**Kick-off: lazy-tong riveter for body and trailer shops**

Fitters who repair vehicle bodies, trailers and aluminium framing set large blind rivets where there is no air or mains power. Plier-type hand tools are too weak for them. We want a lazy-tong riveter: the fitter steadies the nose with one hand and pushes a handle home with the other.

**Volume:** 30,000 a year.

**Must work with**
- Blind rivets of 3.2, 4.0, 4.8, 6.0 and 6.4 mm to ISO 15977 and ISO 15983, with mandrels of 1.8 to 3.9 mm that break at up to 12 kN.
- One arm, which can push about 400 N, with four fingers on the grip.

**Targets**
- Closed, it fits a van drawer space of 350 x 200 x 45 mm.
- Open, it is no longer than 900 mm, so that the arm can still reach the handle.
- Mass no more than 2.5 kg.
- Anything needed to change rivet size travels on the tool.
- Spent mandrels leave without dismantling.
- Worn gripping parts can be changed with ordinary spanners.
- 20,000 rivets before the gripping parts need changing.
- It lives in damp vans among metal filings, with an occasional wipe of oil.

**Cost:** 24 euros to make, packed, for a shelf price under 90 euros. Tooling may be bought where it removes work from each tool.

**Our shop:** we make hand tools. Our bar lathes pass 30 mm at most, and assembly has three people on one shift, about ten minutes a tool.

Please come back with a layout, the load path and a check against this list.

The designer's answer:

**What 400 N has to do**

Pulling 12 kN with 400 N needs a force ratio of 30. If friction takes 15%, it needs 35. The pull goes from mandrel to jaws, rod and levers; the reaction returns through the nose and the body to the lever pivots. I size that loop for 12 kN, and the handle and lattice for 400 N.

**Decisions**

1. **Levers between lattice and rod.** The simple layout hangs the rod on the lattice's front joints and the body on the first crossing, half a cell behind. The handle then moves (563 − 82.5) / 82.5 = 5.8 times as far as the rod, and 400 N gives only 2.3 kN. Instead, the lattice's widening swings two levers, with arms of 66 and 14.5 mm. Near closure the lattice widens very little for each millimetre of handle travel, so the ratio climbs towards the end of the push. The handle travels 493 mm and the rod 11.6 mm, a mean ratio of 43.

2. **Three crosses of 165 mm links.** Two crosses in the 200 mm width allow 184 mm links at most; the lattice's reach factor drops from 563 to 446 mm, and for the same rod stroke a fifth of the mean force ratio goes with it. Four crosses of 165 mm open to about 957 mm, over the 900 mm limit. Three open to 807 mm and close to 180 mm wide.

3. **Links in three layers.** One diagonal is doubled and takes the other between its plates, so the joints load their bolts in double shear. The links are 15 x 3.5 mm. A single link sees about 0.8 kN across its end, 82.5 mm from the middle hole: 66 Nm on a 117 mm³ section is 565 MPa. That calls for 42CrMo4 at 44 HRC.

4. **The lattice stops itself.** Closed, parallel links meet edge to edge at 84.8 degrees to the axis. Open, each handle bolt meets the other rear link at 24.7 degrees. No stop pieces are needed.

5. **A notched crosshead joins levers and rod.** The levers' inner bolts move on arcs, between 10.5 and 15.7 mm from the axis, while the rod runs straight. Rollers of 9.5 mm on these bolts run in open notches 9.7 mm wide and take up the difference. The levers' side loads go to the ears and cancel in the body.

6. **Three jaws in a 12 degree cone.** The jaws close to 1.5 mm and open to 4.4 mm. Each carries 4 kN along the axis; with friction of 0.1 it presses on the cone with 4 / (sin 12° + 0.1 cos 12°) = 13 kN. Jaws and case are therefore case-hardened 16MnCr5. The nosepiece's tail spreads the jaws at the noses, and a sprung pusher spreads them at the heels.

7. **A hollow rod.** A stub can drop out at the nose, but not when the fitter works nose up. So the pusher has a 4.5 mm bore and the rod a 6 mm passage, and the stub can leave behind the crosshead. The rod's weakest section is its waist, 10.6 mm outside and 6 mm inside: 12,000 N / 60 mm² = 200 MPa.

8. **A steel nose tube in an aluminium body.** The tube screws 20 mm into the body, and its depth sets how far the jaws open; a lock nut holds it. Its 22 mm neck round a 19 mm bore has 97 mm², so 12 kN gives 124 MPa in compression. The body could be milled from solid, but a block of about 80 x 70 x 33 mm would mostly become chips, 30,000 times a year. The cost aim decides for a die casting. Its boss carries a rim that stands out 13.5 mm on either side, 84 mm behind the tube's tip. On a plain boss the steadying hand could slide back to the links, which close to within 25 mm of the ear bolts; the rim stops it 82 mm in front of them.

9. **A handle that stays square.** One bolt turns in a round hole; the other slides in a cross slot as the rear links spread. The links end inside a 14 mm high pocket, where a bolt with its nut would need about 22 mm. That joint is a rivet, 13.7 mm over its heads.

10. **Spare nosepieces and their spanner on the handle.** The four not in use screw into its side bars. Without a 10 mm spanner the fitter couldn't change size, so a flat one, 93 mm long and 3 mm thick, lies on the handle's box, clear of the fingers. Its jaw sits round a cast stud and a thumb screw holds its tail, so it comes off by hand.

**Making 30,000 a year**

- **Body and handle:** die-cast A380, parted on the middle plane, with draft and cored hollows. Fits and threads are cut afterwards; powder coat, with the fits masked.
- **Links and lever plates:** blanked from strip with all holes round and the same size, hardened, tumbled, then blackened or zinc plated.
- **Spanner:** blanked from the lever plates' strip, hardened and zinc plated.
- **Nose tube, jaw case, pusher, rod, nosepieces, rollers, thumb screw:** turned from bar. The nose tube is the thickest at 24.6 mm. The rod is ground to 17.4 mm.
- **Jaws:** metal injection moulded, with teeth that leave the mould sideways.
- **Crosshead:** sawn from 35 x 15 mm flat bar, drilled, tapped and milled.
- **Shoulder bolts, rivet, lock nut:** cold headed. All 17 bolts have 7 mm shoulders, in three lengths.
- **Spacers and shims:** stamped.
- **Spring:** coiled from 1 mm wire.
- **Bought:** 17 M5 washers to ISO 7089 and 17 M5 locking nuts to ISO 7040.

**Putting it together**

1. Screw the rod into the crosshead with thread locker, to 25 Nm by the rod's flats, and slide it into the body from behind.
2. Load jaws, pusher and spring into the jaw case and screw it onto the rod from the front.
3. Put the lock nut and a nosepiece on the tube and screw the tube into the body.
4. Set the rollers in the notches and bolt the lever plates to the ears and through the rollers.
5. Rivet the three rear links, then build the lattice in a jig.
6. Bolt the lattice to the lever tips and the handle to the rear links; grease holds the loose spacers and shims until their bolts are in. Nuts go to 4 Nm, which locks each washer on the bolt's shoulder and leaves the joint free.
7. Stow the spares and the spanner, set the tube's depth with the lattice open, and tighten the lock nut.

**Check against the brief**

| Target | Verdict |
|---|---|
| 350 x 200 x 45 mm closed | Met as drawn: 314 x 180 x 38 mm; thicker links and pocket have under 7 mm of height to grow into |
| 900 mm open | Met: 807 mm |
| 2.5 kg | To be weighed again: 1.95 kg as modelled, but the next steps add to it |
| 12 kN from 400 N | Missed over part of the stroke: about 5 kN when open, 12 kN only over the rod's last 5 mm, after friction. A strong mandrel can stall the handle, and a second bite from fully open stalls sooner, as it starts again from 5 kN |
| Five rivet sizes, mandrels 1.8 to 3.9 mm | Met: nosepiece bores 2.4 to 4.2 mm, jaws 1.5 to 4.4 mm |
| Size change parts on the tool | Met: one nosepiece is fitted, and four are stowed on the handle with their 10 mm spanner |
| Stubs leave without dismantling | Met by layout: at the nose or behind the crosshead |
| Ordinary spanners | Met: 8, 10, 15, 16 and 30 mm |
| Four fingers | To be tested: the outer finger places narrow to about 18 mm. If large or gloved hands jam, the side bars must move apart |
| 20,000 rivets | Not shown: the jaw case must be thickened first, then case and jaws tested for 20,000 pulls at 12 kN |
| Damp vans, metal filings | To be tested: the blackened links and chuck parts and the bare rod and spring rely on oil, and need a better coating if they rust. Nothing seals the pivots or the rod's 0.1 mm of play against filings; if these jam them, the pivots need seals and the rod a wiper |
| 30 mm bar | Met as drawn: 24.6 mm; the wider nose tube must stay within 30 mm |
| Ten minutes' assembly | To be timed: 98 pieces leave about 6 s each. If that is too short, pieces must go or come preassembled |
| 24 euros | Not costed. Castings, blanked links, one pivot size and bought nuts serve it; parts, labour, tooling and packing have to be priced before release |

**Trade-offs I accept, bar those changed below**

- Bores suit the thickest standard mandrels, so thin ones have up to 0.8 mm of play.
- The body's peak stress is estimated at 170 MPa, just over A380's yield, in the fork corners and at the mouth of the rod's bore.
- The jaw case is estimated at 910 MPa, barely under its fatigue limit. Its spanner flats are only 4.5 mm long to spare that wall.
- The open lattice is estimated to bow sideways at about 550 N, so the other hand must steady the body.
- The handle sits 8 mm off the axis when open.
- Nothing limits the pull near closure; mandrels stronger than 12 kN can overload the tool.

**Next steps**

None of this is in the model below yet; all three hold up its release.

1. Rework the lever plates' arms and angle to give a ratio of 35 wherever a 12 kN mandrel can break; rod travel may suffer.
2. Thicken the body's overstressed corners and the jaw case until they outlast 12 kN, and make every part that carries the pull hold the strongest mandrel that fits the 4.2 mm bore; test this. The nose tube widens too.
3. Thicken the links, and the handle's pocket with them, until a fitter's full weight on the handle can't bow the open lattice; work out by how much.

design.py (build123d, millimetres) builds the pieces and their assembly, and ends with product, the parts list, where each made piece names the folder of its shop programs. Its other words: bodies: what moves as one, the first standing still; joins: how the copies of a body hold; joints: a tree, each at 0 in the pose drawn; stops: copies that meet at the end of a range; loops: pins that close a linkage; followers: pushed along until they touch; springs: their two ends; order: each copy with the way it comes from, and how far; show: about six seconds of the product at work; stands: false if it is held, hung or bolted down; yearly: how many are made in a year; spec: the ratings, loads, sizes and flows of such a product.

FILE: design.py
"""Lazy-tong riveter for blind rivets of 3.2 to 6.4 mm. The nose points to -x; x = 0 at the bolts in the body's ears."""
from math import asin, cos, degrees, radians, sin, tan

from build123d import *


# Pivots
SHOULDER_D, PLAY = 7, 0.1  # the step from shoulder to thread is the washer's seat; the pivots are greased
PIVOT_HOLE = SHOULDER_D + 2 * PLAY
BOLT_THREAD, BOLT_PITCH, BOLT_THREAD_L = 5, 0.8, 7.5
HEAD_AF, HEAD_H = 10, 3.5
WASHER_D, WASHER_BORE, WASHER_T = 10, 5.3, 1  # ISO 7089 M5
NUT_AF, NUT_HEX_H, NUT_COLLAR_D, NUT_H = 8, 4.7, 7.5, 6.2  # ISO 7040 M5
RIVET_HEAD_D, RIVET_HEAD_H, RIVET_TAIL_D, RIVET_SET_D = 10, 1.4, 5.5, 9.5
SPACER_D, SHIM_T = 14.5, 2
ROLLER_D, ROLLER_L = 9.5, 15

# Lattice
LINK_L, LINK_W, LINK_T, LINK_END_R, LINK_CORNER_R, CROSSES = 165, 15, 3.5, 8, 2, 3
HANDLE_ARM = 14.5  # from the rear links' rivet to their handle bolts
POSE = 74.5  # angle of the links to the axis
OPEN = degrees(asin((LINK_W + SHOULDER_D) / 2 / HANDLE_ARM)) / 2  # each handle bolt against the edge of the other rear link
CLOSED = 90 - degrees(asin(2 * LINK_W / LINK_L)) / 2  # links edge to edge

# Levers and crosshead
LONG_ARM, SHORT_ARM, ARM_ANGLE, LEVER_T = 66, 14.5, 100, 3
LEVER_EAR_R, LEVER_INNER_R, LEVER_TIP_R = 7.5, 8.5, 8
CROSS_W, CROSS_T, CROSS_R, CROSS_FRONT, CROSS_REAR = 35, 15, 0.5, 8.5, 15.5
NOTCH_W, CROSS_BORE, CROSS_BORE_L = ROLLER_D + 2 * PLAY, 12.5, 12  # the rod's thread lies behind the notches

# Body
EAR_Y, EAR_T, EAR_R, EAR_END, EAR_STEP, FORK_W, FORK_FLOOR, FORK_R = 25, 14.8, 6.5, 7.5, -9, 36, -13, 4
BOSS_D, BOSS_FRONT, BOSS_END, BARREL_D = 33, -73, -49.5, 32
WING_T, WING_EDGE_R, WING_ROOT_R, WING_ARC = 18, 1.8, 8, ((-53, 14), (-22, 30.5), (EAR_END, 35.5))
WING_SKIN, WING_HOLLOW_D, WING_HOLLOWS = 4, 5, ((-13, 26), (-22, 18.5), (-31, 17.5), (-38.5, 16))  # cored from below, with webs between that tie the ear to the barrel
MARK_D, MARK_DEPTH, MARK_AT = 5, 0.3, (-15, 24.5)  # a shallow round mark on each wing
RIM_X, RIM_T, RIM_W, RIM_H, RIM_CORNER_R, RIM_EDGE_R = -54.5, 5, 60, 30, 2, 1  # on the boss, to keep the steadying hand off the links
BORE_D, SOCKET_L, SOCKET_TAP_L = 17.5, 30, 27.5
DRAFT, POCKET_DRAFT, GRIP_DRAFT = 2, 3, 1.3

# Nose tube and lock nut
TUBE_FRONT, TUBE_D, TUBE_TIP_D, TUBE_CONE_L = -141, 24, 13, 7.5
FLUTES, FLUTE_D, FLUTE_DEPTH, FLUTE_L = 8, 8, 0.5, 39
KNURL_D, KNURL_FROM, KNURL_TO = 24.6, 42, 59.5
TUBE_L, TUBE_BORE, TUBE_WALL, TUBE_THREAD, TUBE_PITCH, DRILL_POINT = 88, 19, 8, 24, 1.5, 140  # the drill's point leaves the floor
NECK_D, NECK_L = 22, 2.5  # the thread's relief, over which the lock nut backs off
LOCK_AF, LOCK_T = 30, 6

# Nosepieces
NOSE_AF, NOSE_H = 10, 5
NOSE_THREAD, NOSE_PITCH, NOSE_THREAD_L, NOSE_RELIEF_L, TAIL_D, SINK = 7, 0.75, 6.5, 1, 6, 0.3  # the head seats on the face round the countersink
TAIL_LAND = 0.2  # round the bore, at the tip of the tail's 45 degree cone
NOSE_BORES = {"3.2": 2.4, "4.0": 3.0, "4.8": 3.4, "6.0": 3.7, "6.4": 4.2}  # by the size of the blind rivet: 0.2 to 0.3 over the thickest mandrel of ISO 15977 and 15983
FITTED, SPARES = "6.4", ("6.0", "4.0", "4.8", "3.2")  # short tails beside the fingers

# Chuck and rod
CONE, JAWS = 12, 3  # half angle of the cone
JAW_L, JAW_TIP_R, JAW_R, JAW_PROUD, JAW_SHUT, JAW_GAP = 11, 3.6, 5.5, 2.5, 1.5, 0.04
JAW_LEAD, JAW_HEEL_R, JAW_CLEAR = 2, 4.5, 0.2  # the countersinks at nose and heel, and how much wider than the nosepiece the jaws open
TEETH, TOOTH_PITCH, TOOTH_DEPTH = 8, 0.9, 0.3
CASE_D, CASE_L, CASE_FACE_D, CASE_AF, CASE_FLAT_L, CASE_THREAD, CASE_TAP_L = 18, 35, 10, 16, 4.5, 15, 18  # the spanner flats keep to the thick nose, so that the wall round the jaws stays whole
PUSHER_D, PUSHER_L, PUSHER_BORE, PUSHER_SLOPE, STEM_D, STEM_L, LEAD_IN = 8.8, 18, 4.5, 30, 6.2, 18, 0.4
SPRING_D, SPRING_WIRE, SPRING_COILS, SPRING_FREE, SPRING_L = 8.4, 1, 11, 34, 26
ROD_D, FINE = BORE_D - PLAY, 1  # FINE is the pitch of the rod's two threads
ROD_BORE, ROD_PASSAGE, ROD_NOSE_L, ROD_THREAD, ROD_THREAD_L = 9, 6, 16.5, 12, 24
RELIEF, RELIEF_R, RELIEF_L, WAIST_L = 0.7, 1, 2.5, 11.5  # the rear relief is a waist that the rollers pass
ROD_AF, ROD_FLAT_AT, ROD_FLAT_L, ROD_EDGE = 15, 3, 10, 0.2

# Handle, with x from its pivot bolt
BOX_FRONT, BOX_TIP, BOX_REAR, BOX_LIP_W, BOX_W, BOX_T = -7.5, 20.5, 27.5, 45, 129, 26
BOX_LIP_R, BOX_TIP_R, BOX_EDGE_R = 12, 3, 1.8
POCKET_END, POCKET_W, POCKET_H = 23.5, 117, 14
SLOT_SPARE = 0.8  # the slot runs on past the bolt's travel, so that its ends take no load
GRIP_BACK, GRIP_T, GRIP_CORNER_R, GRIP_EDGE_R = 84, 22, 10, 3.5
BAR_Y, BAR_W, BAR_ANGLE, SPARE_X = 63.5, 9.5, 17, (39, 56)
FINGERS, FINGER_PITCH, FINGER_R, FINGER_X, CREST_R, WINDOW_R = 4, 24.5, 15, 62.5, 6, 4
HOLLOW_X, HOLLOW_D, CORE_L = 73, 15, 90  # the grip is cored from both ends
TIP_HOLLOW_D, TIP_HOLLOW_AT, TIP_SKIN = 3.5, (29, 58), 7  # cored from below

# Spanner for the nosepieces, on top of the handle's box
SPANNER_AT, SPANNER_L, SPANNER_W, SPANNER_HEAD_D, SPANNER_DEPTH, SPANNER_HOLE = (17.2, 37), 78, 12, 20, 6, 5.5
SCREW_AT = (SPANNER_AT[0], SPANNER_AT[1] - SPANNER_L)
STUD_D, STUD_H = 9.4, 2  # stands in the spanner's jaw, so that one screw holds it
THUMB_D, THUMB_H, THUMB_L = 12, 4, 8  # the screw ends inside the wall over the pocket


def ray(length, angle):
    return Vector(length * cos(radians(angle)), length * sin(radians(angle)))


def lever_angle(links):
    return degrees(asin((ray(LINK_L / 2, links).Y - EAR_Y) / LONG_ARM))


def inner_bolt(links):
    return Vector(0, EAR_Y) + ray(SHORT_ARM, lever_angle(links) - ARM_ANGLE)


def tube_floor(d):
    return TUBE_WALL - (TUBE_BORE - d) / 2 * FLOOR_SLOPE


def jaw_lift(size):
    """How far the nosepiece's tail pushes the jaws up the cone."""
    return (NOSE_BORES[size] + JAW_CLEAR - JAW_SHUT) / 2 / TAPER


def nose_length(size):
    """Under the head, to the tip that stands in the jaws' countersink."""
    return round(CASE_HOME - JAW_PROUD + jaw_lift(size) + JAW_LEAD + JAW_CLEAR / 2 - TAIL_LAND - 0.05, 1)


def bar_edge(x):
    return BAR_Y - (x - BOX_REAR) * tan(radians(BAR_ANGLE))


TAPER, SLOPE, FLOOR_SLOPE = tan(radians(CONE)), tan(radians(PUSHER_SLOPE)), 1 / tan(radians(DRILL_POINT / 2))
BOLT_NECK = BOLT_THREAD - 0.65 * BOLT_PITCH  # blank of the rolled thread
AXIS_Z = LOCK_AF / 2 / cos(radians(30))
LINK_Z = LINK_T / 2 + 2 * PLAY  # underside of an upper link
SHIM_Z = LINK_Z + LINK_T + PLAY
LEVER_Z = SHIM_Z + SHIM_T + 2 * PLAY
LINK_GRIP, LEVER_GRIP, HANDLE_GRIP = 2 * (LINK_Z + LINK_T), 2 * (LEVER_Z + LEVER_T), BOX_T + 8 * PLAY
TUBE_THREAD_FROM = KNURL_TO + NECK_L
FLUTE_CIRCLE = TUBE_D + FLUTE_D - 2 * FLUTE_DEPTH
CASE_MOUTH = 2 * (JAW_TIP_R + JAW_PROUD * TAPER)
CASE_BORE = CASE_THREAD - FINE
CASE_CONE_L = (CASE_BORE - CASE_MOUTH) / 2 / TAPER
CASE_HOME = tube_floor(CASE_FACE_D)  # from the tube's tip, with the lattice open
ROD_L = inner_bolt(OPEN).X - CROSS_FRONT - (TUBE_FRONT + CASE_HOME + CASE_L)  # between the shoulders
PUSHER_AT = JAW_L - JAW_PROUD - (JAW_HEEL_R - PUSHER_BORE / 2) * SLOPE  # from the case's front
ROD_SEAT = PUSHER_AT + PUSHER_L + SPRING_L - CASE_L  # floor of the spring's bore
NOTCH_Y = EAR_Y - SHORT_ARM - 4 * PLAY
PIVOT_Y = ray(HANDLE_ARM, POSE).Y
SLOT_Y = [PIVOT_Y - 2 * ray(HANDLE_ARM, links).Y for links in (OPEN, CLOSED)]
SLOT_AT, SLOT_RUN = sum(SLOT_Y) / 2, SLOT_Y[0] - SLOT_Y[1] + 2 * SLOT_SPARE
SPARE_SEATS = [Plane((x, side * bar_edge(x), 0), x_dir=ray(1, -side * BAR_ANGLE), z_dir=-ray(1, side * (90 - BAR_ANGLE))) for side in (-1, 1) for x in SPARE_X]
ON_FLOOR = (Align.CENTER, Align.CENTER, Align.MIN)


def spin(points, mode=Mode.ADD):
    """Revolves an outline of (radius, z) points about z, into the part that is being built."""
    with BuildSketch(Plane.XZ, mode=Mode.PRIVATE) as outline:
        Polygon(*points, align=None)
    return revolve(Plane.XZ * outline.sketch_local, Axis.Z, mode=mode)


def hexagon(af, z0, z1, bore=0):
    """A hexagon with its corners chamfered at 30 degrees on both ends."""
    drop = af * 0.1 * tan(radians(30))
    with BuildPart(mode=Mode.PRIVATE) as part:
        with BuildSketch(Plane.XY.offset(z0)):
            RegularPolygon(af / 2, 6, major_radius=False)
        extrude(amount=z1 - z0)
        spin([(bore / 2, z0), (af * 0.49, z0), (af * 0.59, z0 + drop), (af * 0.59, z1 - drop), (af * 0.49, z1), (bore / 2, z1)], Mode.INTERSECT)
    return part.part


def both_sides(points):
    return [*points, *[(x, -y) for x, y in reversed(points)]]


def outer_edges(part):
    levels = part.edges().group_by(Axis.Z)
    return levels[0] + levels[-1]


def body_casting():
    """Two wings that end in ears, blended into a barrel with a boss; the die parts on z = 0."""
    with BuildPart() as body:
        with BuildSketch() as wings:
            with BuildLine():
                ThreePointArc(*WING_ARC)
                mirror(about=Plane.XZ)
                Polyline(both_sides([WING_ARC[-1], (EAR_END, FORK_W / 2), (FORK_FLOOR, FORK_W / 2)]))
                Line(both_sides(WING_ARC[:1]))
            make_face()
            fillet(wings.vertices().group_by(Axis.X)[-1], EAR_R)
            fillet(wings.vertices().group_by(Axis.X)[1], FORK_R)
        extrude(amount=BOSS_D / 2, dir=(0, 0, 1))
        draft(body.faces().filter_by(Plane.XY, reverse=True), Plane.XY, DRAFT)
        mirror(about=Plane.XY)
        with BuildSketch(Plane.YZ) as section:
            Circle(BARREL_D / 2)
            Rectangle(4 * EAR_Y, WING_T)
            fillet(section.vertices().filter_by(lambda v: abs(v.X) < EAR_Y), WING_ROOT_R)
        extrude(amount=BOSS_FRONT, both=True, mode=Mode.INTERSECT)
        rim = body.edges().filter_by(lambda e: abs(e.center().Z) > EAR_T / 2 and e.center().X > BOSS_END)
        fillet(rim - rim.filter_by(Axis.X).filter_by(lambda e: e.center().X < FORK_FLOOR), WING_EDGE_R)
        with BuildSketch(Plane.XZ):
            Polygon((EAR_STEP - 1, WING_T / 2), (EAR_STEP, EAR_T / 2), (EAR_END, EAR_T / 2), (EAR_END, WING_T / 2), align=None)
            mirror(about=Plane.XZ)
        extrude(amount=2 * EAR_Y, both=True, mode=Mode.SUBTRACT)
        with BuildSketch() as boss:
            Polygon((BOSS_FRONT, 0), (BOSS_END + 2, 0), (BOSS_END + 2, BOSS_D / 2 - 2), (BOSS_END, BOSS_D / 2), (BOSS_FRONT, BOSS_D / 2), align=None)
            fillet(boss.vertices().filter_by_position(Axis.X, BOSS_END - 1, BOSS_END + 1), 0.8)
        revolve(axis=Axis.X)
        with BuildPart() as guard:
            with BuildSketch():
                with Locations((RIM_X, 0)):
                    RectangleRounded(RIM_T, RIM_W, RIM_CORNER_R)
            extrude(amount=RIM_H / 2, taper=DRAFT, both=True)
            fillet(outer_edges(guard), RIM_EDGE_R)
        with Locations(*[(x, y, WING_T / 2) for x, y in both_sides([MARK_AT])]):
            Cylinder(MARK_D / 2, 2 * MARK_DEPTH, mode=Mode.SUBTRACT)
    return body.part


def wing_cores():
    with BuildPart() as cores:
        with Locations(*[(x, y, WING_T / 2 - WING_SKIN) for x, y in both_sides(WING_HOLLOWS)]):
            Cone(WING_HOLLOW_D / 2, WING_HOLLOW_D / 2 + WING_T * tan(radians(DRAFT)), WING_T, rotation=(180, 0, 0), align=ON_FLOOR)
        fillet(cores.edges().group_by(Axis.Z)[-1], 1)
    return cores.part


def make_body():
    with BuildPart() as body:
        add(body_casting())
        add(wing_cores(), mode=Mode.SUBTRACT)
        with Locations(Plane((BOSS_FRONT, 0, 0), z_dir=(-1, 0, 0))):
            CounterBoreHole(BORE_D / 2, (TUBE_THREAD - TUBE_PITCH) / 2, SOCKET_L)
            Hole(TUBE_THREAD / 2, SOCKET_TAP_L)
        with Locations(*both_sides([(0, EAR_Y)])):
            Hole(PIVOT_HOLE / 2)
    return body.part


def handle_casting():
    """The D-frame with its finger scallops, and the box for the rear links; the die parts on z = 0."""
    with BuildPart() as handle:
        with BuildSketch() as frame:
            Polygon(*both_sides([(GRIP_BACK, bar_edge(GRIP_BACK)), (BOX_REAR - 2, bar_edge(BOX_REAR - 2)), (0, BOX_LIP_W / 2)]), align=None)
            fillet(frame.vertices().group_by(Axis.X)[-1], GRIP_CORNER_R)
            fillet(frame.vertices().filter_by(lambda v: v.X < BOX_REAR), GRIP_EDGE_R + 1)
            with BuildSketch(mode=Mode.SUBTRACT) as window:
                with Locations((FINGER_X - FINGER_R, 0)):
                    Rectangle(FINGER_X, BOX_W, align=(Align.MAX, Align.CENTER))
                    with GridLocations(0, FINGER_PITCH, 1, FINGERS):
                        Circle(FINGER_R)
                Polygon(*both_sides([(x, bar_edge(x) - BAR_W / cos(radians(BAR_ANGLE))) for x in (GRIP_BACK, BOX_REAR - 0.5)]), align=None, mode=Mode.INTERSECT)
                fillet(window.vertices().filter_by(lambda v: BOX_REAR < v.X < FINGER_X - 0.1), CREST_R)
                fillet(window.vertices().group_by(Axis.X)[0], WINDOW_R)
        extrude(amount=GRIP_T / 2, taper=DRAFT, both=True)
        fillet(outer_edges(handle), GRIP_EDGE_R)
        with BuildPart() as box:
            with BuildSketch() as outline:
                Polygon(*both_sides([(BOX_REAR, BOX_W / 2), (BOX_TIP, BOX_W / 2), (BOX_FRONT, BOX_LIP_W / 2)]), align=None)
                fillet(outline.vertices().group_by(Axis.X)[0], BOX_LIP_R)
                fillet(outline.vertices().filter_by(lambda v: v.X > 0), BOX_TIP_R)
            extrude(amount=BOX_T / 2, taper=DRAFT, both=True)
            fillet(outer_edges(box), BOX_EDGE_R)
        with Locations((*SPANNER_AT, BOX_T / 2 - 1)):
            Cone(STUD_D / 2, STUD_D / 2 - (STUD_H + 1) * tan(radians(DRAFT)), STUD_H + 1, align=ON_FLOOR)
    return handle.part


def pocket_core():
    with BuildPart() as core:
        with BuildSketch(Plane.YZ.offset(POCKET_END)):
            RectangleRounded(POCKET_W, POCKET_H, 1.5)
        extrude(amount=-CORE_L, taper=-POCKET_DRAFT)
        fillet(core.edges().group_by(Axis.X)[-1], 1)
    return core.part


def grip_core(side):
    tip = HOLLOW_D / 2 - bar_edge(HOLLOW_X) * tan(radians(GRIP_DRAFT))
    with BuildPart() as core:
        with Locations(Plane((HOLLOW_X, 0, 0), z_dir=(0, side, 0))):
            Cone(tip, tip + CORE_L * tan(radians(GRIP_DRAFT)), CORE_L, align=ON_FLOOR)
    return core.part


def tip_cores():
    with BuildPart() as cores:
        with Locations(*[(x, y, BOX_T / 2 - TIP_SKIN) for x, y in both_sides([TIP_HOLLOW_AT])]):
            Cone(TIP_HOLLOW_D / 2, TIP_HOLLOW_D / 2 + BOX_T * tan(radians(DRAFT)), BOX_T, rotation=(180, 0, 0), align=ON_FLOOR)
    return cores.part


def make_handle():
    with BuildPart() as handle:
        add(handle_casting())
        add([pocket_core(), grip_core(1), grip_core(-1), tip_cores()], mode=Mode.SUBTRACT)
        with Locations((0, PIVOT_Y)):
            Hole(PIVOT_HOLE / 2)
        with BuildSketch():
            with Locations((0, SLOT_AT)):
                SlotCenterToCenter(SLOT_RUN, PIVOT_HOLE, rotation=90)
        extrude(amount=BOX_T, both=True, mode=Mode.SUBTRACT)
        with Locations(*SPARE_SEATS):
            Cylinder(NOSE_THREAD / 2, BAR_W + 6, align=ON_FLOOR, mode=Mode.SUBTRACT)
        with Locations(SCREW_AT):
            Cylinder(BOLT_THREAD / 2, BOX_T, align=ON_FLOOR, mode=Mode.SUBTRACT)  # through the upper wall only
    return handle.part


def link(length, holes):
    with BuildPart() as bar:
        with BuildSketch() as outline:
            with Locations((length / 2, 0)):
                SlotCenterToCenter(length, 2 * LINK_END_R)
                Rectangle(2 * length, LINK_W, mode=Mode.INTERSECT)
            fillet(outline.vertices().filter_by(lambda v: abs(v.Y) > 1), LINK_CORNER_R)
            with Locations(*[(x, 0) for x in holes]):
                Circle(PIVOT_HOLE / 2, mode=Mode.SUBTRACT)
        extrude(amount=LINK_T)
    return bar.part


def make_long_link():
    return link(LINK_L, (0, LINK_L / 2, LINK_L))


def make_rear_link():
    return link(LINK_L / 2, (0, LINK_L / 2 - HANDLE_ARM, LINK_L / 2))


def make_lever_plate():
    """Three eyes, for ear, crosshead and lattice, joined by tangents."""
    eyes = [(Vector(0, 0), LEVER_EAR_R), (ray(SHORT_ARM, -ARM_ANGLE), LEVER_INNER_R), (Vector(LONG_ARM, 0), LEVER_TIP_R)]
    with BuildPart() as plate:
        with BuildSketch():
            with BuildLine():
                for (a, ra), (b, rb), (c, rc) in zip(eyes, eyes[1:] + eyes[:1], eyes[2:] + eyes[:2]):
                    into, out = [(q - p).normalized().rotate(Axis.Z, -90 + degrees(asin((rp - rq) / (q - p).length))) for p, rp, q, rq in ((a, ra, b, rb), (b, rb, c, rc))]
                    Line(a + into * ra, b + into * rb)
                    ThreePointArc(b + into * rb, b + (into + out).normalized() * rb, b + out * rb)
            make_face()
            with Locations(*[centre for centre, _ in eyes]):
                Circle(PIVOT_HOLE / 2, mode=Mode.SUBTRACT)
        extrude(amount=LEVER_T)
    return plate.part


def make_crosshead():
    with BuildPart() as block:
        with BuildSketch(Plane.YZ.offset(-CROSS_FRONT)):
            RectangleRounded(CROSS_W, CROSS_T, CROSS_R)
        extrude(amount=CROSS_FRONT + CROSS_REAR)
        with BuildSketch():
            with Locations(*both_sides([(0, NOTCH_Y + CROSS_W / 2)])):
                SlotCenterToCenter(CROSS_W, NOTCH_W, rotation=90)
        extrude(amount=CROSS_T, both=True, mode=Mode.SUBTRACT)
        with Locations(Plane((-CROSS_FRONT, 0, 0), z_dir=(-1, 0, 0))):
            CounterBoreHole(ROD_THREAD / 2, CROSS_BORE / 2, CROSS_BORE_L)
    return block.part


def make_nose_tube():
    r, band, thread = TUBE_D / 2, KNURL_D / 2, TUBE_THREAD / 2
    with BuildPart() as tube:
        spin([(NOSE_THREAD / 2 + SINK, 0), (TUBE_TIP_D / 2, 0), (r, TUBE_CONE_L), (r, KNURL_FROM - 0.3), (band, KNURL_FROM), (band, KNURL_TO), (NECK_D / 2, KNURL_TO),
              (NECK_D / 2, TUBE_THREAD_FROM), (thread, TUBE_THREAD_FROM), (thread, TUBE_L - 1), (thread - 1, TUBE_L), (TUBE_BORE / 2, TUBE_L), (TUBE_BORE / 2, TUBE_WALL), (NOSE_THREAD / 2, tube_floor(NOSE_THREAD)), (NOSE_THREAD / 2, SINK)])
        with Locations((0, 0, FLUTE_L)), PolarLocations(FLUTE_CIRCLE / 2, FLUTES):
            Cylinder(FLUTE_D / 2, FLUTE_L, rotation=(180, 0, 0), align=ON_FLOOR, mode=Mode.SUBTRACT)
            Sphere(FLUTE_D / 2, mode=Mode.SUBTRACT)
    return tube.part

def make_lock_nut():
    return hexagon(LOCK_AF, 0, LOCK_T, TUBE_THREAD)


def make_nosepiece(size):
    """The tail ends in a cone, which wedges the jaws' noses apart."""
    length, thread, tail, tip = nose_length(size), NOSE_THREAD / 2, TAIL_D / 2, NOSE_BORES[size] / 2 + TAIL_LAND
    with BuildPart() as nose:
        add(hexagon(NOSE_AF, -NOSE_H, 0))
        spin([(0, 0), (tail, 0), (tail, NOSE_RELIEF_L), (thread, NOSE_RELIEF_L), (thread, NOSE_THREAD_L - thread + tail), (tail, NOSE_THREAD_L), (tail, length - tail + tip), (tip, length), (0, length)])
        Hole(NOSE_BORES[size] / 2)
    return nose.part


def make_jaw_case():
    r, face, thread, start = CASE_D / 2, CASE_FACE_D / 2, CASE_THREAD / 2, CASE_L - CASE_TAP_L
    with BuildPart() as case:
        spin([(CASE_MOUTH / 2, 0), (face, 0), (r, (r - face) * FLOOR_SLOPE), (r, CASE_L), (thread + SINK, CASE_L), (thread, CASE_L - SINK), (thread, start), (CASE_BORE / 2, start), (CASE_BORE / 2, CASE_CONE_L)])
        with PolarLocations(CASE_AF / 2, 2):
            Box(CASE_D, CASE_D, CASE_FLAT_L, align=(Align.MIN, Align.CENTER, Align.MIN), mode=Mode.SUBTRACT)
    return case.part

def make_jaw():
    """A third of a cone, about +x. Groove and countersinks are curved for the widest opening, so that nosepiece and pusher bear on their middles; the teeth have their steep flanks to the rear."""
    spread = jaw_lift(max(NOSE_BORES)) * TAPER
    groove, heel = JAW_SHUT / 2 + spread, JAW_HEEL_R + spread
    root = groove + TOOTH_DEPTH
    teeth = [p for k in range(TEETH) for p in ((groove, JAW_LEAD + k * TOOTH_PITCH), (root, JAW_LEAD + (k + 0.3) * TOOTH_PITCH))]
    with BuildPart() as jaw:
        spin([(0, 0), (JAW_TIP_R, 0), (JAW_R, (JAW_R - JAW_TIP_R) / TAPER), (JAW_R, JAW_L), (0, JAW_L)])
        with BuildSketch():
            Polygon(*[Vector(JAW_GAP / 2, 0) + ray(r, a) for r, a in ((0, 0), (3 * JAW_R, -180 / JAWS), (3 * JAW_R, 180 / JAWS))], align=None)
        extrude(amount=JAW_L, mode=Mode.INTERSECT)
        with BuildPart(mode=Mode.PRIVATE) as cutter:
            spin([(0, 0), (groove + JAW_LEAD, 0), *teeth, (root, JAW_L - (heel - root) * SLOPE), (heel, JAW_L), (0, JAW_L)])
        with Locations((-spread, 0)):
            add(cutter.part, mode=Mode.SUBTRACT)
    return jaw.part


def make_pusher():
    """Its stem stands in the spring, and leads the spent mandrel through it."""
    r, bore, stem, end = PUSHER_D / 2, PUSHER_BORE / 2, STEM_D / 2, PUSHER_L + STEM_L
    with BuildPart() as pusher:
        spin([(bore, 0), (r, (r - bore) * SLOPE), (r, PUSHER_L - LEAD_IN), (r - LEAD_IN, PUSHER_L), (stem, PUSHER_L), (stem, end - LEAD_IN), (stem - LEAD_IN, end), (bore, end)])
    return pusher.part


def make_pull_rod():
    """A sleeve: spent mandrels that don't drop out at the nose leave behind the crosshead."""
    r, front, rear, end = ROD_D / 2, CASE_THREAD / 2, ROD_THREAD / 2, ROD_L + ROD_THREAD_L
    front_relief = [(front - RELIEF, RELIEF - RELIEF_L), (front - RELIEF, 0)]
    waist = [(rear - RELIEF, ROD_L), (rear - RELIEF, ROD_L + WAIST_L - RELIEF)]
    with BuildPart() as rod:
        with BuildSketch(Plane.XZ) as outline:
            Polygon((0, -ROD_NOSE_L), (front - RELIEF, -ROD_NOSE_L), (front, RELIEF - ROD_NOSE_L), (front, -RELIEF_L), *front_relief, (r - ROD_EDGE, 0), (r, ROD_EDGE),
                    (r, ROD_L - ROD_EDGE), (r - ROD_EDGE, ROD_L), *waist, (rear, ROD_L + WAIST_L), (rear, end - RELIEF), (rear - RELIEF, end), (0, end), align=None)
            fillet([outline.vertices().sort_by_distance(p)[0] for p in front_relief + waist], RELIEF_R)
        revolve(axis=Axis.Z)
        Hole(ROD_PASSAGE / 2)
        with Locations(Plane((0, 0, -ROD_NOSE_L), z_dir=(0, 0, -1))):
            CounterSinkHole(ROD_BORE / 2, ROD_BORE / 2 + LEAD_IN, ROD_NOSE_L + ROD_SEAT, 90)
        with Locations((0, 0, ROD_FLAT_AT)), PolarLocations(ROD_AF / 2, 2):
            Box(ROD_D, ROD_D, ROD_FLAT_L, align=(Align.MIN, Align.CENTER, Align.MIN), mode=Mode.SUBTRACT)
    return rod.part


def ring(outside, bore, height):
    with BuildPart() as part:
        Cylinder(outside / 2, height, align=ON_FLOOR)
        Hole(bore / 2)
    return part.part


def make_spring():
    return ring(SPRING_D, SPRING_D - 2 * SPRING_WIRE, SPRING_L)


def make_roller():
    return ring(ROLLER_D, PIVOT_HOLE, ROLLER_L)


def make_spacer():
    return ring(SPACER_D, PIVOT_HOLE, LINK_T)


def make_shim():
    return ring(SPACER_D, PIVOT_HOLE, SHIM_T)


def make_spanner():
    with BuildPart() as spanner:
        with BuildSketch():
            Circle(SPANNER_HEAD_D / 2)
            with Locations((SPANNER_L / 2, 0)):
                SlotCenterToCenter(SPANNER_L, SPANNER_W)
            with Locations((SPANNER_DEPTH, 0)):
                Rectangle(SPANNER_HEAD_D, NOSE_AF + 2 * PLAY, align=(Align.MAX, Align.CENTER), mode=Mode.SUBTRACT)
            with Locations((SPANNER_L, 0)):
                Circle(SPANNER_HOLE / 2, mode=Mode.SUBTRACT)
        extrude(amount=LEVER_T)
    return spanner.part


def make_thumb_screw():
    r, head = BOLT_THREAD / 2, THUMB_D / 2
    with BuildPart() as screw:
        spin([(0, -THUMB_L), (r - 0.5, -THUMB_L), (r, 0.5 - THUMB_L), (r, 0), (head, 0), (head, THUMB_H - 0.5), (head - 0.5, THUMB_H), (0, THUMB_H)])
    return screw.part


def make_washer():
    return ring(WASHER_D, WASHER_BORE, WASHER_T)


def make_nut():
    r = NUT_COLLAR_D / 2
    with BuildPart() as nut:
        add(hexagon(NUT_AF, 0, NUT_HEX_H))
        spin([(0, NUT_HEX_H), (r, NUT_HEX_H), (r, NUT_H - 0.6), (r - 0.6, NUT_H), (0, NUT_H)])
        Hole(BOLT_THREAD / 2)
    return nut.part


def make_bolt(grip):
    """At 4 Nm the nut draws its washer tight on the shoulder, which is a little longer than the plates that turn on it."""
    r, thread, end = SHOULDER_D / 2, BOLT_THREAD / 2, grip + BOLT_THREAD_L
    with BuildPart() as bolt:
        add(hexagon(HEAD_AF, -HEAD_H, 0))
        spin([(0, 0), (r, 0), (r, grip), (BOLT_NECK / 2, grip), (BOLT_NECK / 2, grip + BOLT_PITCH), (thread, grip + BOLT_PITCH), (thread, end - 0.5), (thread - 0.5, end), (0, end)])
    return bolt.part


def make_rivet():
    r, top = SHOULDER_D / 2, LINK_GRIP + RIVET_HEAD_H
    with BuildPart() as rivet:
        spin([(0, -RIVET_HEAD_H), (RIVET_HEAD_D / 2, -RIVET_HEAD_H), (RIVET_HEAD_D / 2, 0), (r, 0), (r, LINK_GRIP), (RIVET_SET_D / 2, LINK_GRIP), (RIVET_SET_D / 2, top), (0, top)])
        fillet(outer_edges(rivet), 0.4)
    return rivet.part


UP, SIDES = Vector(0, 0, AXIS_Z), (1, -1)
HALF = ray(LINK_L / 2, POSE)
EARS = [UP + (0, side * EAR_Y) for side in SIDES]
INNERS = [UP + (inner_bolt(POSE).X, side * inner_bolt(POSE).Y) for side in SIDES]
FAR, NEAR = [[UP + (ray(LONG_ARM, lever_angle(POSE)).X + 2 * k * HALF.X, side * HALF.Y) for k in range(CROSSES + 1)] for side in SIDES]
CENTRES = [point + (HALF.X, -HALF.Y) for point in FAR]
HOLDS = [CENTRES[-1] - ray(HANDLE_ARM, -side * POSE) for side in SIDES]
HANDLE_AT = UP + (HOLDS[0].X, 0)
ROD_BACK = inner_bolt(POSE).X - inner_bolt(OPEN).X
CASE_X = TUBE_FRONT + CASE_HOME + ROD_BACK
SPRING_X = CASE_X + PUSHER_AT + PUSHER_L
LINK_PINS = [p for k in range(CROSSES) for p in (CENTRES[k], NEAR[k + 1], FAR[k + 1])]
TIPS = [FAR[0], NEAR[0]]
LEVER_PINS = EARS + INNERS + TIPS
NUT_SEATS = [p + (0, 0, grip / 2) for pins, grip in ((LINK_PINS, LINK_GRIP), (LEVER_PINS, LEVER_GRIP), (HOLDS, HANDLE_GRIP)) for p in pins]
OUTER_Z = (-LINK_Z - LINK_T, LINK_Z)


def flat(point, z, turn=0):
    return Location(point + (0, 0, z), (0, 0, turn))


def on_axis(x, turn=0):
    return Pos(x, 0, AXIS_Z) * Rot(0, 90, 0) * Rot(0, 0, turn)


if __name__ == "__main__":
    long_link, rear_link, lever, jaw, nut, washer = make_long_link(), make_rear_link(), make_lever_plate(), make_jaw(), make_nut(), make_washer()
    link_bolt, lever_bolt, handle_bolt = make_bolt(LINK_GRIP), make_bolt(LEVER_GRIP), make_bolt(HANDLE_GRIP)
    stowed = [Pos(HANDLE_AT) * seat.location * make_nosepiece(size) for seat, size in zip(SPARE_SEATS, SPARES)]
    assembly = Compound(children=[
        Pos(UP) * make_body(),  # Body-1
        on_axis(TUBE_FRONT) * make_nose_tube(),  # Nose tube-1
        on_axis(BOSS_FRONT - LOCK_T) * make_lock_nut(),  # Lock nut-1
        on_axis(TUBE_FRONT) * make_nosepiece(FITTED),  # Nosepiece 6.4-1
        on_axis(CASE_X) * make_jaw_case(),  # Jaw case-1
        *[on_axis(CASE_X - JAW_PROUD, k * 360 / JAWS) * jaw for k in range(JAWS)],  # Jaw
        on_axis(CASE_X + PUSHER_AT) * make_pusher(),  # Pusher-1
        on_axis(SPRING_X) * make_spring(),  # Spring-1
        on_axis(CASE_X + CASE_L) * make_pull_rod(),  # Pull rod-1
        Pos(INNERS[0].X, 0, AXIS_Z) * make_crosshead(),  # Crosshead-1
        *[flat(p, -ROLLER_L / 2) * make_roller() for p in INNERS],  # Roller
        *[Pos(UP) * Rot(roll, 0, 0) * flat(Vector(0, EAR_Y), z, lever_angle(POSE)) * lever for roll in (0, 180) for z in (-LEVER_Z - LEVER_T, LEVER_Z)],  # Lever plate
        *[flat(p, z, -POSE) * long_link for p in FAR[:-1] for z in OUTER_Z],  # Long link
        *[flat(p, -LINK_T / 2, POSE) * long_link for p in NEAR[:-1]],  # Long link
        *[flat(FAR[-1], z, -POSE) * rear_link for z in OUTER_Z],  # Rear link
        flat(NEAR[-1], -LINK_T / 2, POSE) * rear_link,  # Rear link-3
        flat(FAR[0], -LINK_T / 2) * make_spacer(),  # Spacer-1
        *[flat(NEAR[0], z) * make_spacer() for z in OUTER_Z],  # Spacer
        flat(CENTRES[-1], -LINK_GRIP / 2) * make_rivet(),  # Rivet-1
        *[flat(p, z) * make_shim() for p in (*TIPS, HOLDS[0]) for z in (-SHIM_Z - SHIM_T, SHIM_Z)],  # Shim
        Pos(HANDLE_AT) * make_handle(),  # Handle-1
        stowed[0],  # Nosepiece 6.0-1
        stowed[1],  # Nosepiece 4.0-1
        stowed[2],  # Nosepiece 4.8-1
        stowed[3],  # Nosepiece 3.2-1
        flat(HANDLE_AT + SPANNER_AT, BOX_T / 2, -90) * make_spanner(),  # Spanner-1
        flat(HANDLE_AT + SCREW_AT, BOX_T / 2 + LEVER_T) * make_thumb_screw(),  # Thumb screw-1
        *[flat(p, -LINK_GRIP / 2, 30) * link_bolt for p in LINK_PINS],  # Link bolt
        *[flat(p, -LEVER_GRIP / 2) * lever_bolt for p in LEVER_PINS],  # Lever bolt
        *[flat(p, -HANDLE_GRIP / 2) * handle_bolt for p in HOLDS],  # Handle bolt
        *[flat(p, 0) * washer for p in NUT_SEATS],  # Washer
        *[flat(p, WASHER_T) * nut for p in NUT_SEATS],  # Nut
    ])


def made(name, material, finish, *threads, **more):
    return {name: {"folder": name.lower().replace(" ", "_").replace(".", ""), "material": material, "finish": finish, **({"threads": threads} if threads else {}), **more}}


def thread(male, d, pitch, start, end):
    return {"male": male, "d": d, "pitch": pitch, "from": start if isinstance(start, Vector) else (0, 0, start), "to": end if isinstance(end, Vector) else (0, 0, end)}


def bolt_thread(grip):
    return thread(True, BOLT_THREAD, BOLT_PITCH, grip + BOLT_PITCH, grip + BOLT_THREAD_L)


def copies(name, *numbers):
    return [f"{name}-{n}" for n in numbers]


def fastener(n):
    """The bolt, washer and nut of the nth pivot."""
    bolts = [f"{kind} bolt-{k + 1}" for kind, pins in (("Link", LINK_PINS), ("Lever", LEVER_PINS), ("Handle", HOLDS)) for k in range(len(pins))]
    return [bolts[n - 1], f"Washer-{n}", f"Nut-{n}"]


def pivots(*numbers):
    return [copy for n in numbers for copy in fastener(n)]


def bolting(*numbers):
    return [{"put": [fastener(n)[k] for n in numbers], "from": way, "travel": 45} for k, way in enumerate((BELOW, ABOVE, ABOVE))]


def put(names, way, travel=40):
    return {"put": names if isinstance(names, list) else [names], "from": way, "travel": travel}


def hinge(name, on, moves, at, **more):
    return {"name": name, "type": "hinge", "on": on, "moves": moves, "at": at, "axis": ABOVE, **more}


def slide(name, on, moves, at, axis, span):
    return {"name": name, "type": "slide", "on": on, "moves": moves, "at": at, "axis": axis, "range": span}


def screw(name, on, moves, span, **more):
    return {"name": name, "type": "screw", "on": on, "moves": moves, "at": UP + (BOSS_FRONT, 0), "axis": BEHIND, "pitch": TUBE_PITCH, "range": span, **more}


def pin(first, second, at, **more):
    return {"between": [first, second], "at": at, "axis": ABOVE, **more}


ORANGE = "#f4620f paint"
ABOVE, BELOW, AHEAD, BEHIND, ACROSS = (0, 0, 1), (0, 0, -1), (-1, 0, 0), (1, 0, 0), (0, 1, 0)
STROKE = [2 * (OPEN - POSE), 2 * (CLOSED - POSE)]
TUBE_OUT, TUBE_IN = [360 * mm / TUBE_PITCH for mm in (-SOCKET_L, NECK_L)]  # right off its thread, and as deep as the lock nut lets it go
LIFT, NOSEPIECE = jaw_lift(FITTED), f"Nosepiece {FITTED}-1"
product = {
    "name": "Lazy-tong riveter",
    "yearly": 30000,
    "pieces": {
        **made("Body", "aluminium A380", ORANGE, thread(False, TUBE_THREAD, TUBE_PITCH, Vector(BOSS_FRONT, 0), Vector(BOSS_FRONT + SOCKET_TAP_L, 0))),
        **made("Handle", "aluminium A380", ORANGE, *[thread(False, NOSE_THREAD, NOSE_PITCH, s.origin, s.origin + s.z_dir * BAR_W) for s in SPARE_SEATS],
               thread(False, BOLT_THREAD, BOLT_PITCH, Vector(*SCREW_AT, BOX_T / 2), Vector(*SCREW_AT, BOX_T / 2 + LEVER_T - THUMB_L))),
        **made("Nose tube", "steel C45", "chrome", thread(True, TUBE_THREAD, TUBE_PITCH, TUBE_THREAD_FROM, TUBE_L), thread(False, NOSE_THREAD, NOSE_PITCH, 0, tube_floor(NOSE_THREAD))),
        **made("Lock nut", "cold-heading steel C10C", "zinc steel", thread(False, TUBE_THREAD, TUBE_PITCH, 0, LOCK_T)),
        **{k: v for size in NOSE_BORES for k, v in made(f"Nosepiece {size}", "steel C45", "zinc steel", thread(True, NOSE_THREAD, NOSE_PITCH, NOSE_RELIEF_L, NOSE_THREAD_L)).items()},
        **made("Jaw case", "case-hardening steel 16MnCr5", "blackened steel", thread(False, CASE_THREAD, FINE, CASE_L - CASE_TAP_L, CASE_L)),
        **made("Jaw", "case-hardening steel 16MnCr5", "blackened steel"),
        **made("Pusher", "steel C45", "blackened steel"),
        **made("Spring", "spring steel", "steel"),
        **made("Pull rod", "alloy steel 42CrMo4", "polished steel", thread(True, CASE_THREAD, FINE, -ROD_NOSE_L, -RELIEF_L), thread(True, ROD_THREAD, FINE, ROD_L + WAIST_L, ROD_L + ROD_THREAD_L)),
        **made("Crosshead", "alloy steel 42CrMo4", "zinc steel", thread(False, ROD_THREAD, FINE, Vector(CROSS_BORE_L - CROSS_FRONT, 0), Vector(CROSS_REAR, 0))),
        **made("Roller", "steel C45", "blackened steel"),
        **made("Lever plate", "steel C45", "zinc steel"),
        **made("Spanner", "steel C45", "zinc steel"),
        **made("Thumb screw", "steel C45", "zinc steel", thread(True, BOLT_THREAD, BOLT_PITCH, -BOLT_PITCH, -THUMB_L)),
        **made("Long link", "alloy steel 42CrMo4", "blackened steel"),
        **made("Rear link", "alloy steel 42CrMo4", "blackened steel"),
        **made("Spacer", "mild steel S235", "blackened steel"),
        **made("Shim", "steel DC01", "blackened steel"),
        **made("Rivet", "bolt steel 23MnB4", "blackened steel", set=True),
        **made("Link bolt", "bolt steel 23MnB4", "zinc steel", bolt_thread(LINK_GRIP)),
        **made("Lever bolt", "bolt steel 23MnB4", "zinc steel", bolt_thread(LEVER_GRIP)),
        **made("Handle bolt", "bolt steel 23MnB4", "zinc steel", bolt_thread(HANDLE_GRIP)),
        "Washer": {"bought": "ISO7089 M5", "finish": "zinc steel"},
        "Nut": {"bought": "ISO7040 M5", "finish": "zinc steel"},
    },
    # Bolts, rivet, rollers, spacers and shims turn freely in their holes; each is listed with one of its neighbours
    "bodies": {
        "frame": ["Body-1", *pivots(10, 11)],
        "nose": ["Nose tube-1", NOSEPIECE],
        "lock nut": ["Lock nut-1"],
        "rod": ["Pull rod-1", "Crosshead-1", "Jaw case-1", "Spring-1"],
        "pusher": ["Pusher-1"],
        **{f"jaw {n}": [f"Jaw-{n}"] for n in (1, 2, 3)},
        "far lever": [*copies("Lever plate", 1, 2), "Roller-1", "Spacer-1", *copies("Shim", 1, 2), *pivots(12, 14)],
        "near lever": [*copies("Lever plate", 3, 4), "Roller-2", *copies("Spacer", 2, 3), *copies("Shim", 3, 4), *pivots(13, 15)],
        "pair 1": [*copies("Long link", 1, 2), *pivots(1, 2)],
        "pair 2": [*copies("Long link", 3, 4), *pivots(3, 4, 5)],
        "pair 3": [*copies("Long link", 5, 6), *pivots(6, 7, 8)],
        "pair 4": [*copies("Rear link", 1, 2), "Rivet-1", *copies("Shim", 5, 6), *pivots(9, 16)],
        **{f"single {n}": [f"Long link-{n + 6}"] for n in (1, 2, 3)},
        "single 4": ["Rear link-3", *pivots(17)],
        "handle": ["Handle-1", *[f"Nosepiece {size}-1" for size in SPARES], "Spanner-1", "Thumb screw-1"],
    },
    "joins": [["Rivet-1", "Rear link-2", "stake"], ["Pull rod-1", "Crosshead-1", "glue"]],  # the glue is thread locker; the rod is drawn up to 25 Nm by its flats
    "joints": [
        screw("tube depth", "frame", "nose", [TUBE_OUT, TUBE_IN], comes_out=True, after={"lock nut": -TUBE_IN}, holds_by=["Lock nut-1", "Body-1"]),
        screw("lock nut", "nose", "lock nut", [-TUBE_IN, 0]),
        hinge("far lever", "frame", "far lever", EARS[0]),
        hinge("near lever", "frame", "near lever", EARS[1]),
        hinge("far tip", "far lever", "pair 1", FAR[0]),
        *[hinge(f"far joint {k}", f"single {k}", f"pair {k + 1}", FAR[k]) for k in (1, 2, 3)],
        *[hinge(f"crossing {k + 1}", f"pair {k + 1}", f"single {k + 1}", CENTRES[k]) for k in (0, 1, 2)],
        hinge("tongs", "pair 4", "single 4", CENTRES[3], range=STROKE, holds_by="hand"),
        hinge("handle", "pair 4", "handle", HOLDS[0]),
        slide("rod", "frame", "rod", UP + (FORK_FLOOR, 0), BEHIND, [-ROD_BACK, inner_bolt(CLOSED).X - inner_bolt(POSE).X]),
        *[slide(f"jaw {k + 1}", "rod", f"jaw {k + 1}", UP + (CASE_X, 0), Vector(1, 0, -TAPER).normalized().rotate(Axis.X, k * 360 / JAWS), [0, LIFT / cos(radians(CONE))]) for k in range(JAWS)],
        slide("pusher", "rod", "pusher", UP + (SPRING_X, 0), BEHIND, [0, LIFT]),
    ],

    "loops": [
        pin("near lever", "single 1", NEAR[0]),
        *[pin(f"pair {k}", f"single {k + 1}", NEAR[k]) for k in (1, 2, 3)],
        pin("rod", "far lever", INNERS[0], type="slot", along=ACROSS),
        pin("rod", "near lever", INNERS[1], type="slot", along=ACROSS),
        pin("handle", "single 4", HOLDS[1], type="slot", along=ACROSS),
    ],
    "stops": [
        {"joint": "lock nut", "at": 0, "between": ["Lock nut-1", "Body-1"]},
        {"joint": "lock nut", "at": -TUBE_IN, "between": ["Lock nut-1", "Nose tube-1"]},
        {"joint": "tongs", "at": STROKE[0], "between": ["Handle bolt-2", "Rear link-1"]},
        {"joint": "rod", "at": -ROD_BACK, "between": ["Jaw case-1", "Nose tube-1"]},
        {"joint": "tongs", "at": STROKE[1], "between": ["Rear link-3", "Long link-9"]},
    ],
    "followers": [
        *[{"joint": f"jaw {n}", "between": [f"Jaw-{n}", NOSEPIECE], "toward": -1} for n in (1, 2, 3)],
        {"joint": "pusher", "between": ["Pusher-1", "Jaw-1"], "toward": -1},
    ],
    "springs": [{"copy": "Spring-1", "from": ["pusher", UP + (SPRING_X, 0)], "to": ["rod", UP + (SPRING_X + SPRING_L, 0)]}],
    "order": [
        {"put": ["Body-1"]},
        {"group": "rod", "steps": [{"put": ["Pull rod-1"]}, put("Crosshead-1", BEHIND)]},
        put("@rod", BEHIND, 130),
        {"group": "chuck", "steps": [{"put": ["Jaw case-1"]}, *[put(name, BEHIND) for name in (*copies("Jaw", 1, 2, 3), "Pusher-1", "Spring-1")]]},
        put("@chuck", AHEAD),
        {"group": "nose", "steps": [{"put": ["Nose tube-1"]}, put("Lock nut-1", BEHIND), put(NOSEPIECE, AHEAD)]},
        put("@nose", AHEAD, 90),  # its depth is set and its nut locked last of all, with the lattice open
        put(copies("Roller", 1, 2), ABOVE),
        put(copies("Lever plate", 1, 4), BELOW),
        put(copies("Lever plate", 2, 3), ABOVE),
        *bolting(10, 11, 12, 13),
        # A jig holds the loose links, and grease the spacers and shims, until their bolts are in
        {"group": "lattice", "steps": [
            {"group": "rear links", "steps": [{"put": ["Rear link-1"]}, put("Rear link-3", ABOVE), put("Rear link-2", ABOVE), put("Rivet-1", BELOW)]},
            {"put": ["@rear links"]},
            put(copies("Long link", 7, 8, 9), AHEAD),
            put(copies("Long link", 1, 3, 5), BELOW),
            put(copies("Long link", 2, 4, 6), ABOVE),
            *bolting(*range(1, 10))]},
        put("@lattice", BEHIND),
        put(copies("Spacer", 1, 2, 3), AHEAD),
        put(copies("Shim", 1, 2, 3, 4), AHEAD),
        *bolting(14, 15),
        put("Shim-5", BELOW),
        put("Shim-6", ABOVE),
        put("Handle-1", BEHIND),
        *bolting(16, 17),
        *[put(f"Nosepiece {size}-1", -seat.z_dir, 20) for seat, size in zip(SPARE_SEATS, SPARES)],
        put("Spanner-1", ABOVE),
        put("Thumb screw-1", ABOVE),
    ],
    "show": [{"move": {"tongs": STROKE[0]}, "seconds": 2}, {"move": {"tongs": STROKE[1]}, "seconds": 3}, {"move": {"tongs": 0}, "seconds": 1}],
    "stands": False,
    "spec": {
        "grams": 1950,
        # 400 N by hand pulls 5 kN when open, and 12 kN or more over the last 5 mm of the rod's travel only
        "work": [{"drive": "tongs", "by": "arm", "out": "rod", "travel": 11.5, "newtons": 12000}],
        "loads": [{"joint": "rod", "newtons": 12000}, {"on": "Handle-1", "newtons": 400, "way": AHEAD, "at": HANDLE_AT + (GRIP_BACK, 0)}],
    },
}
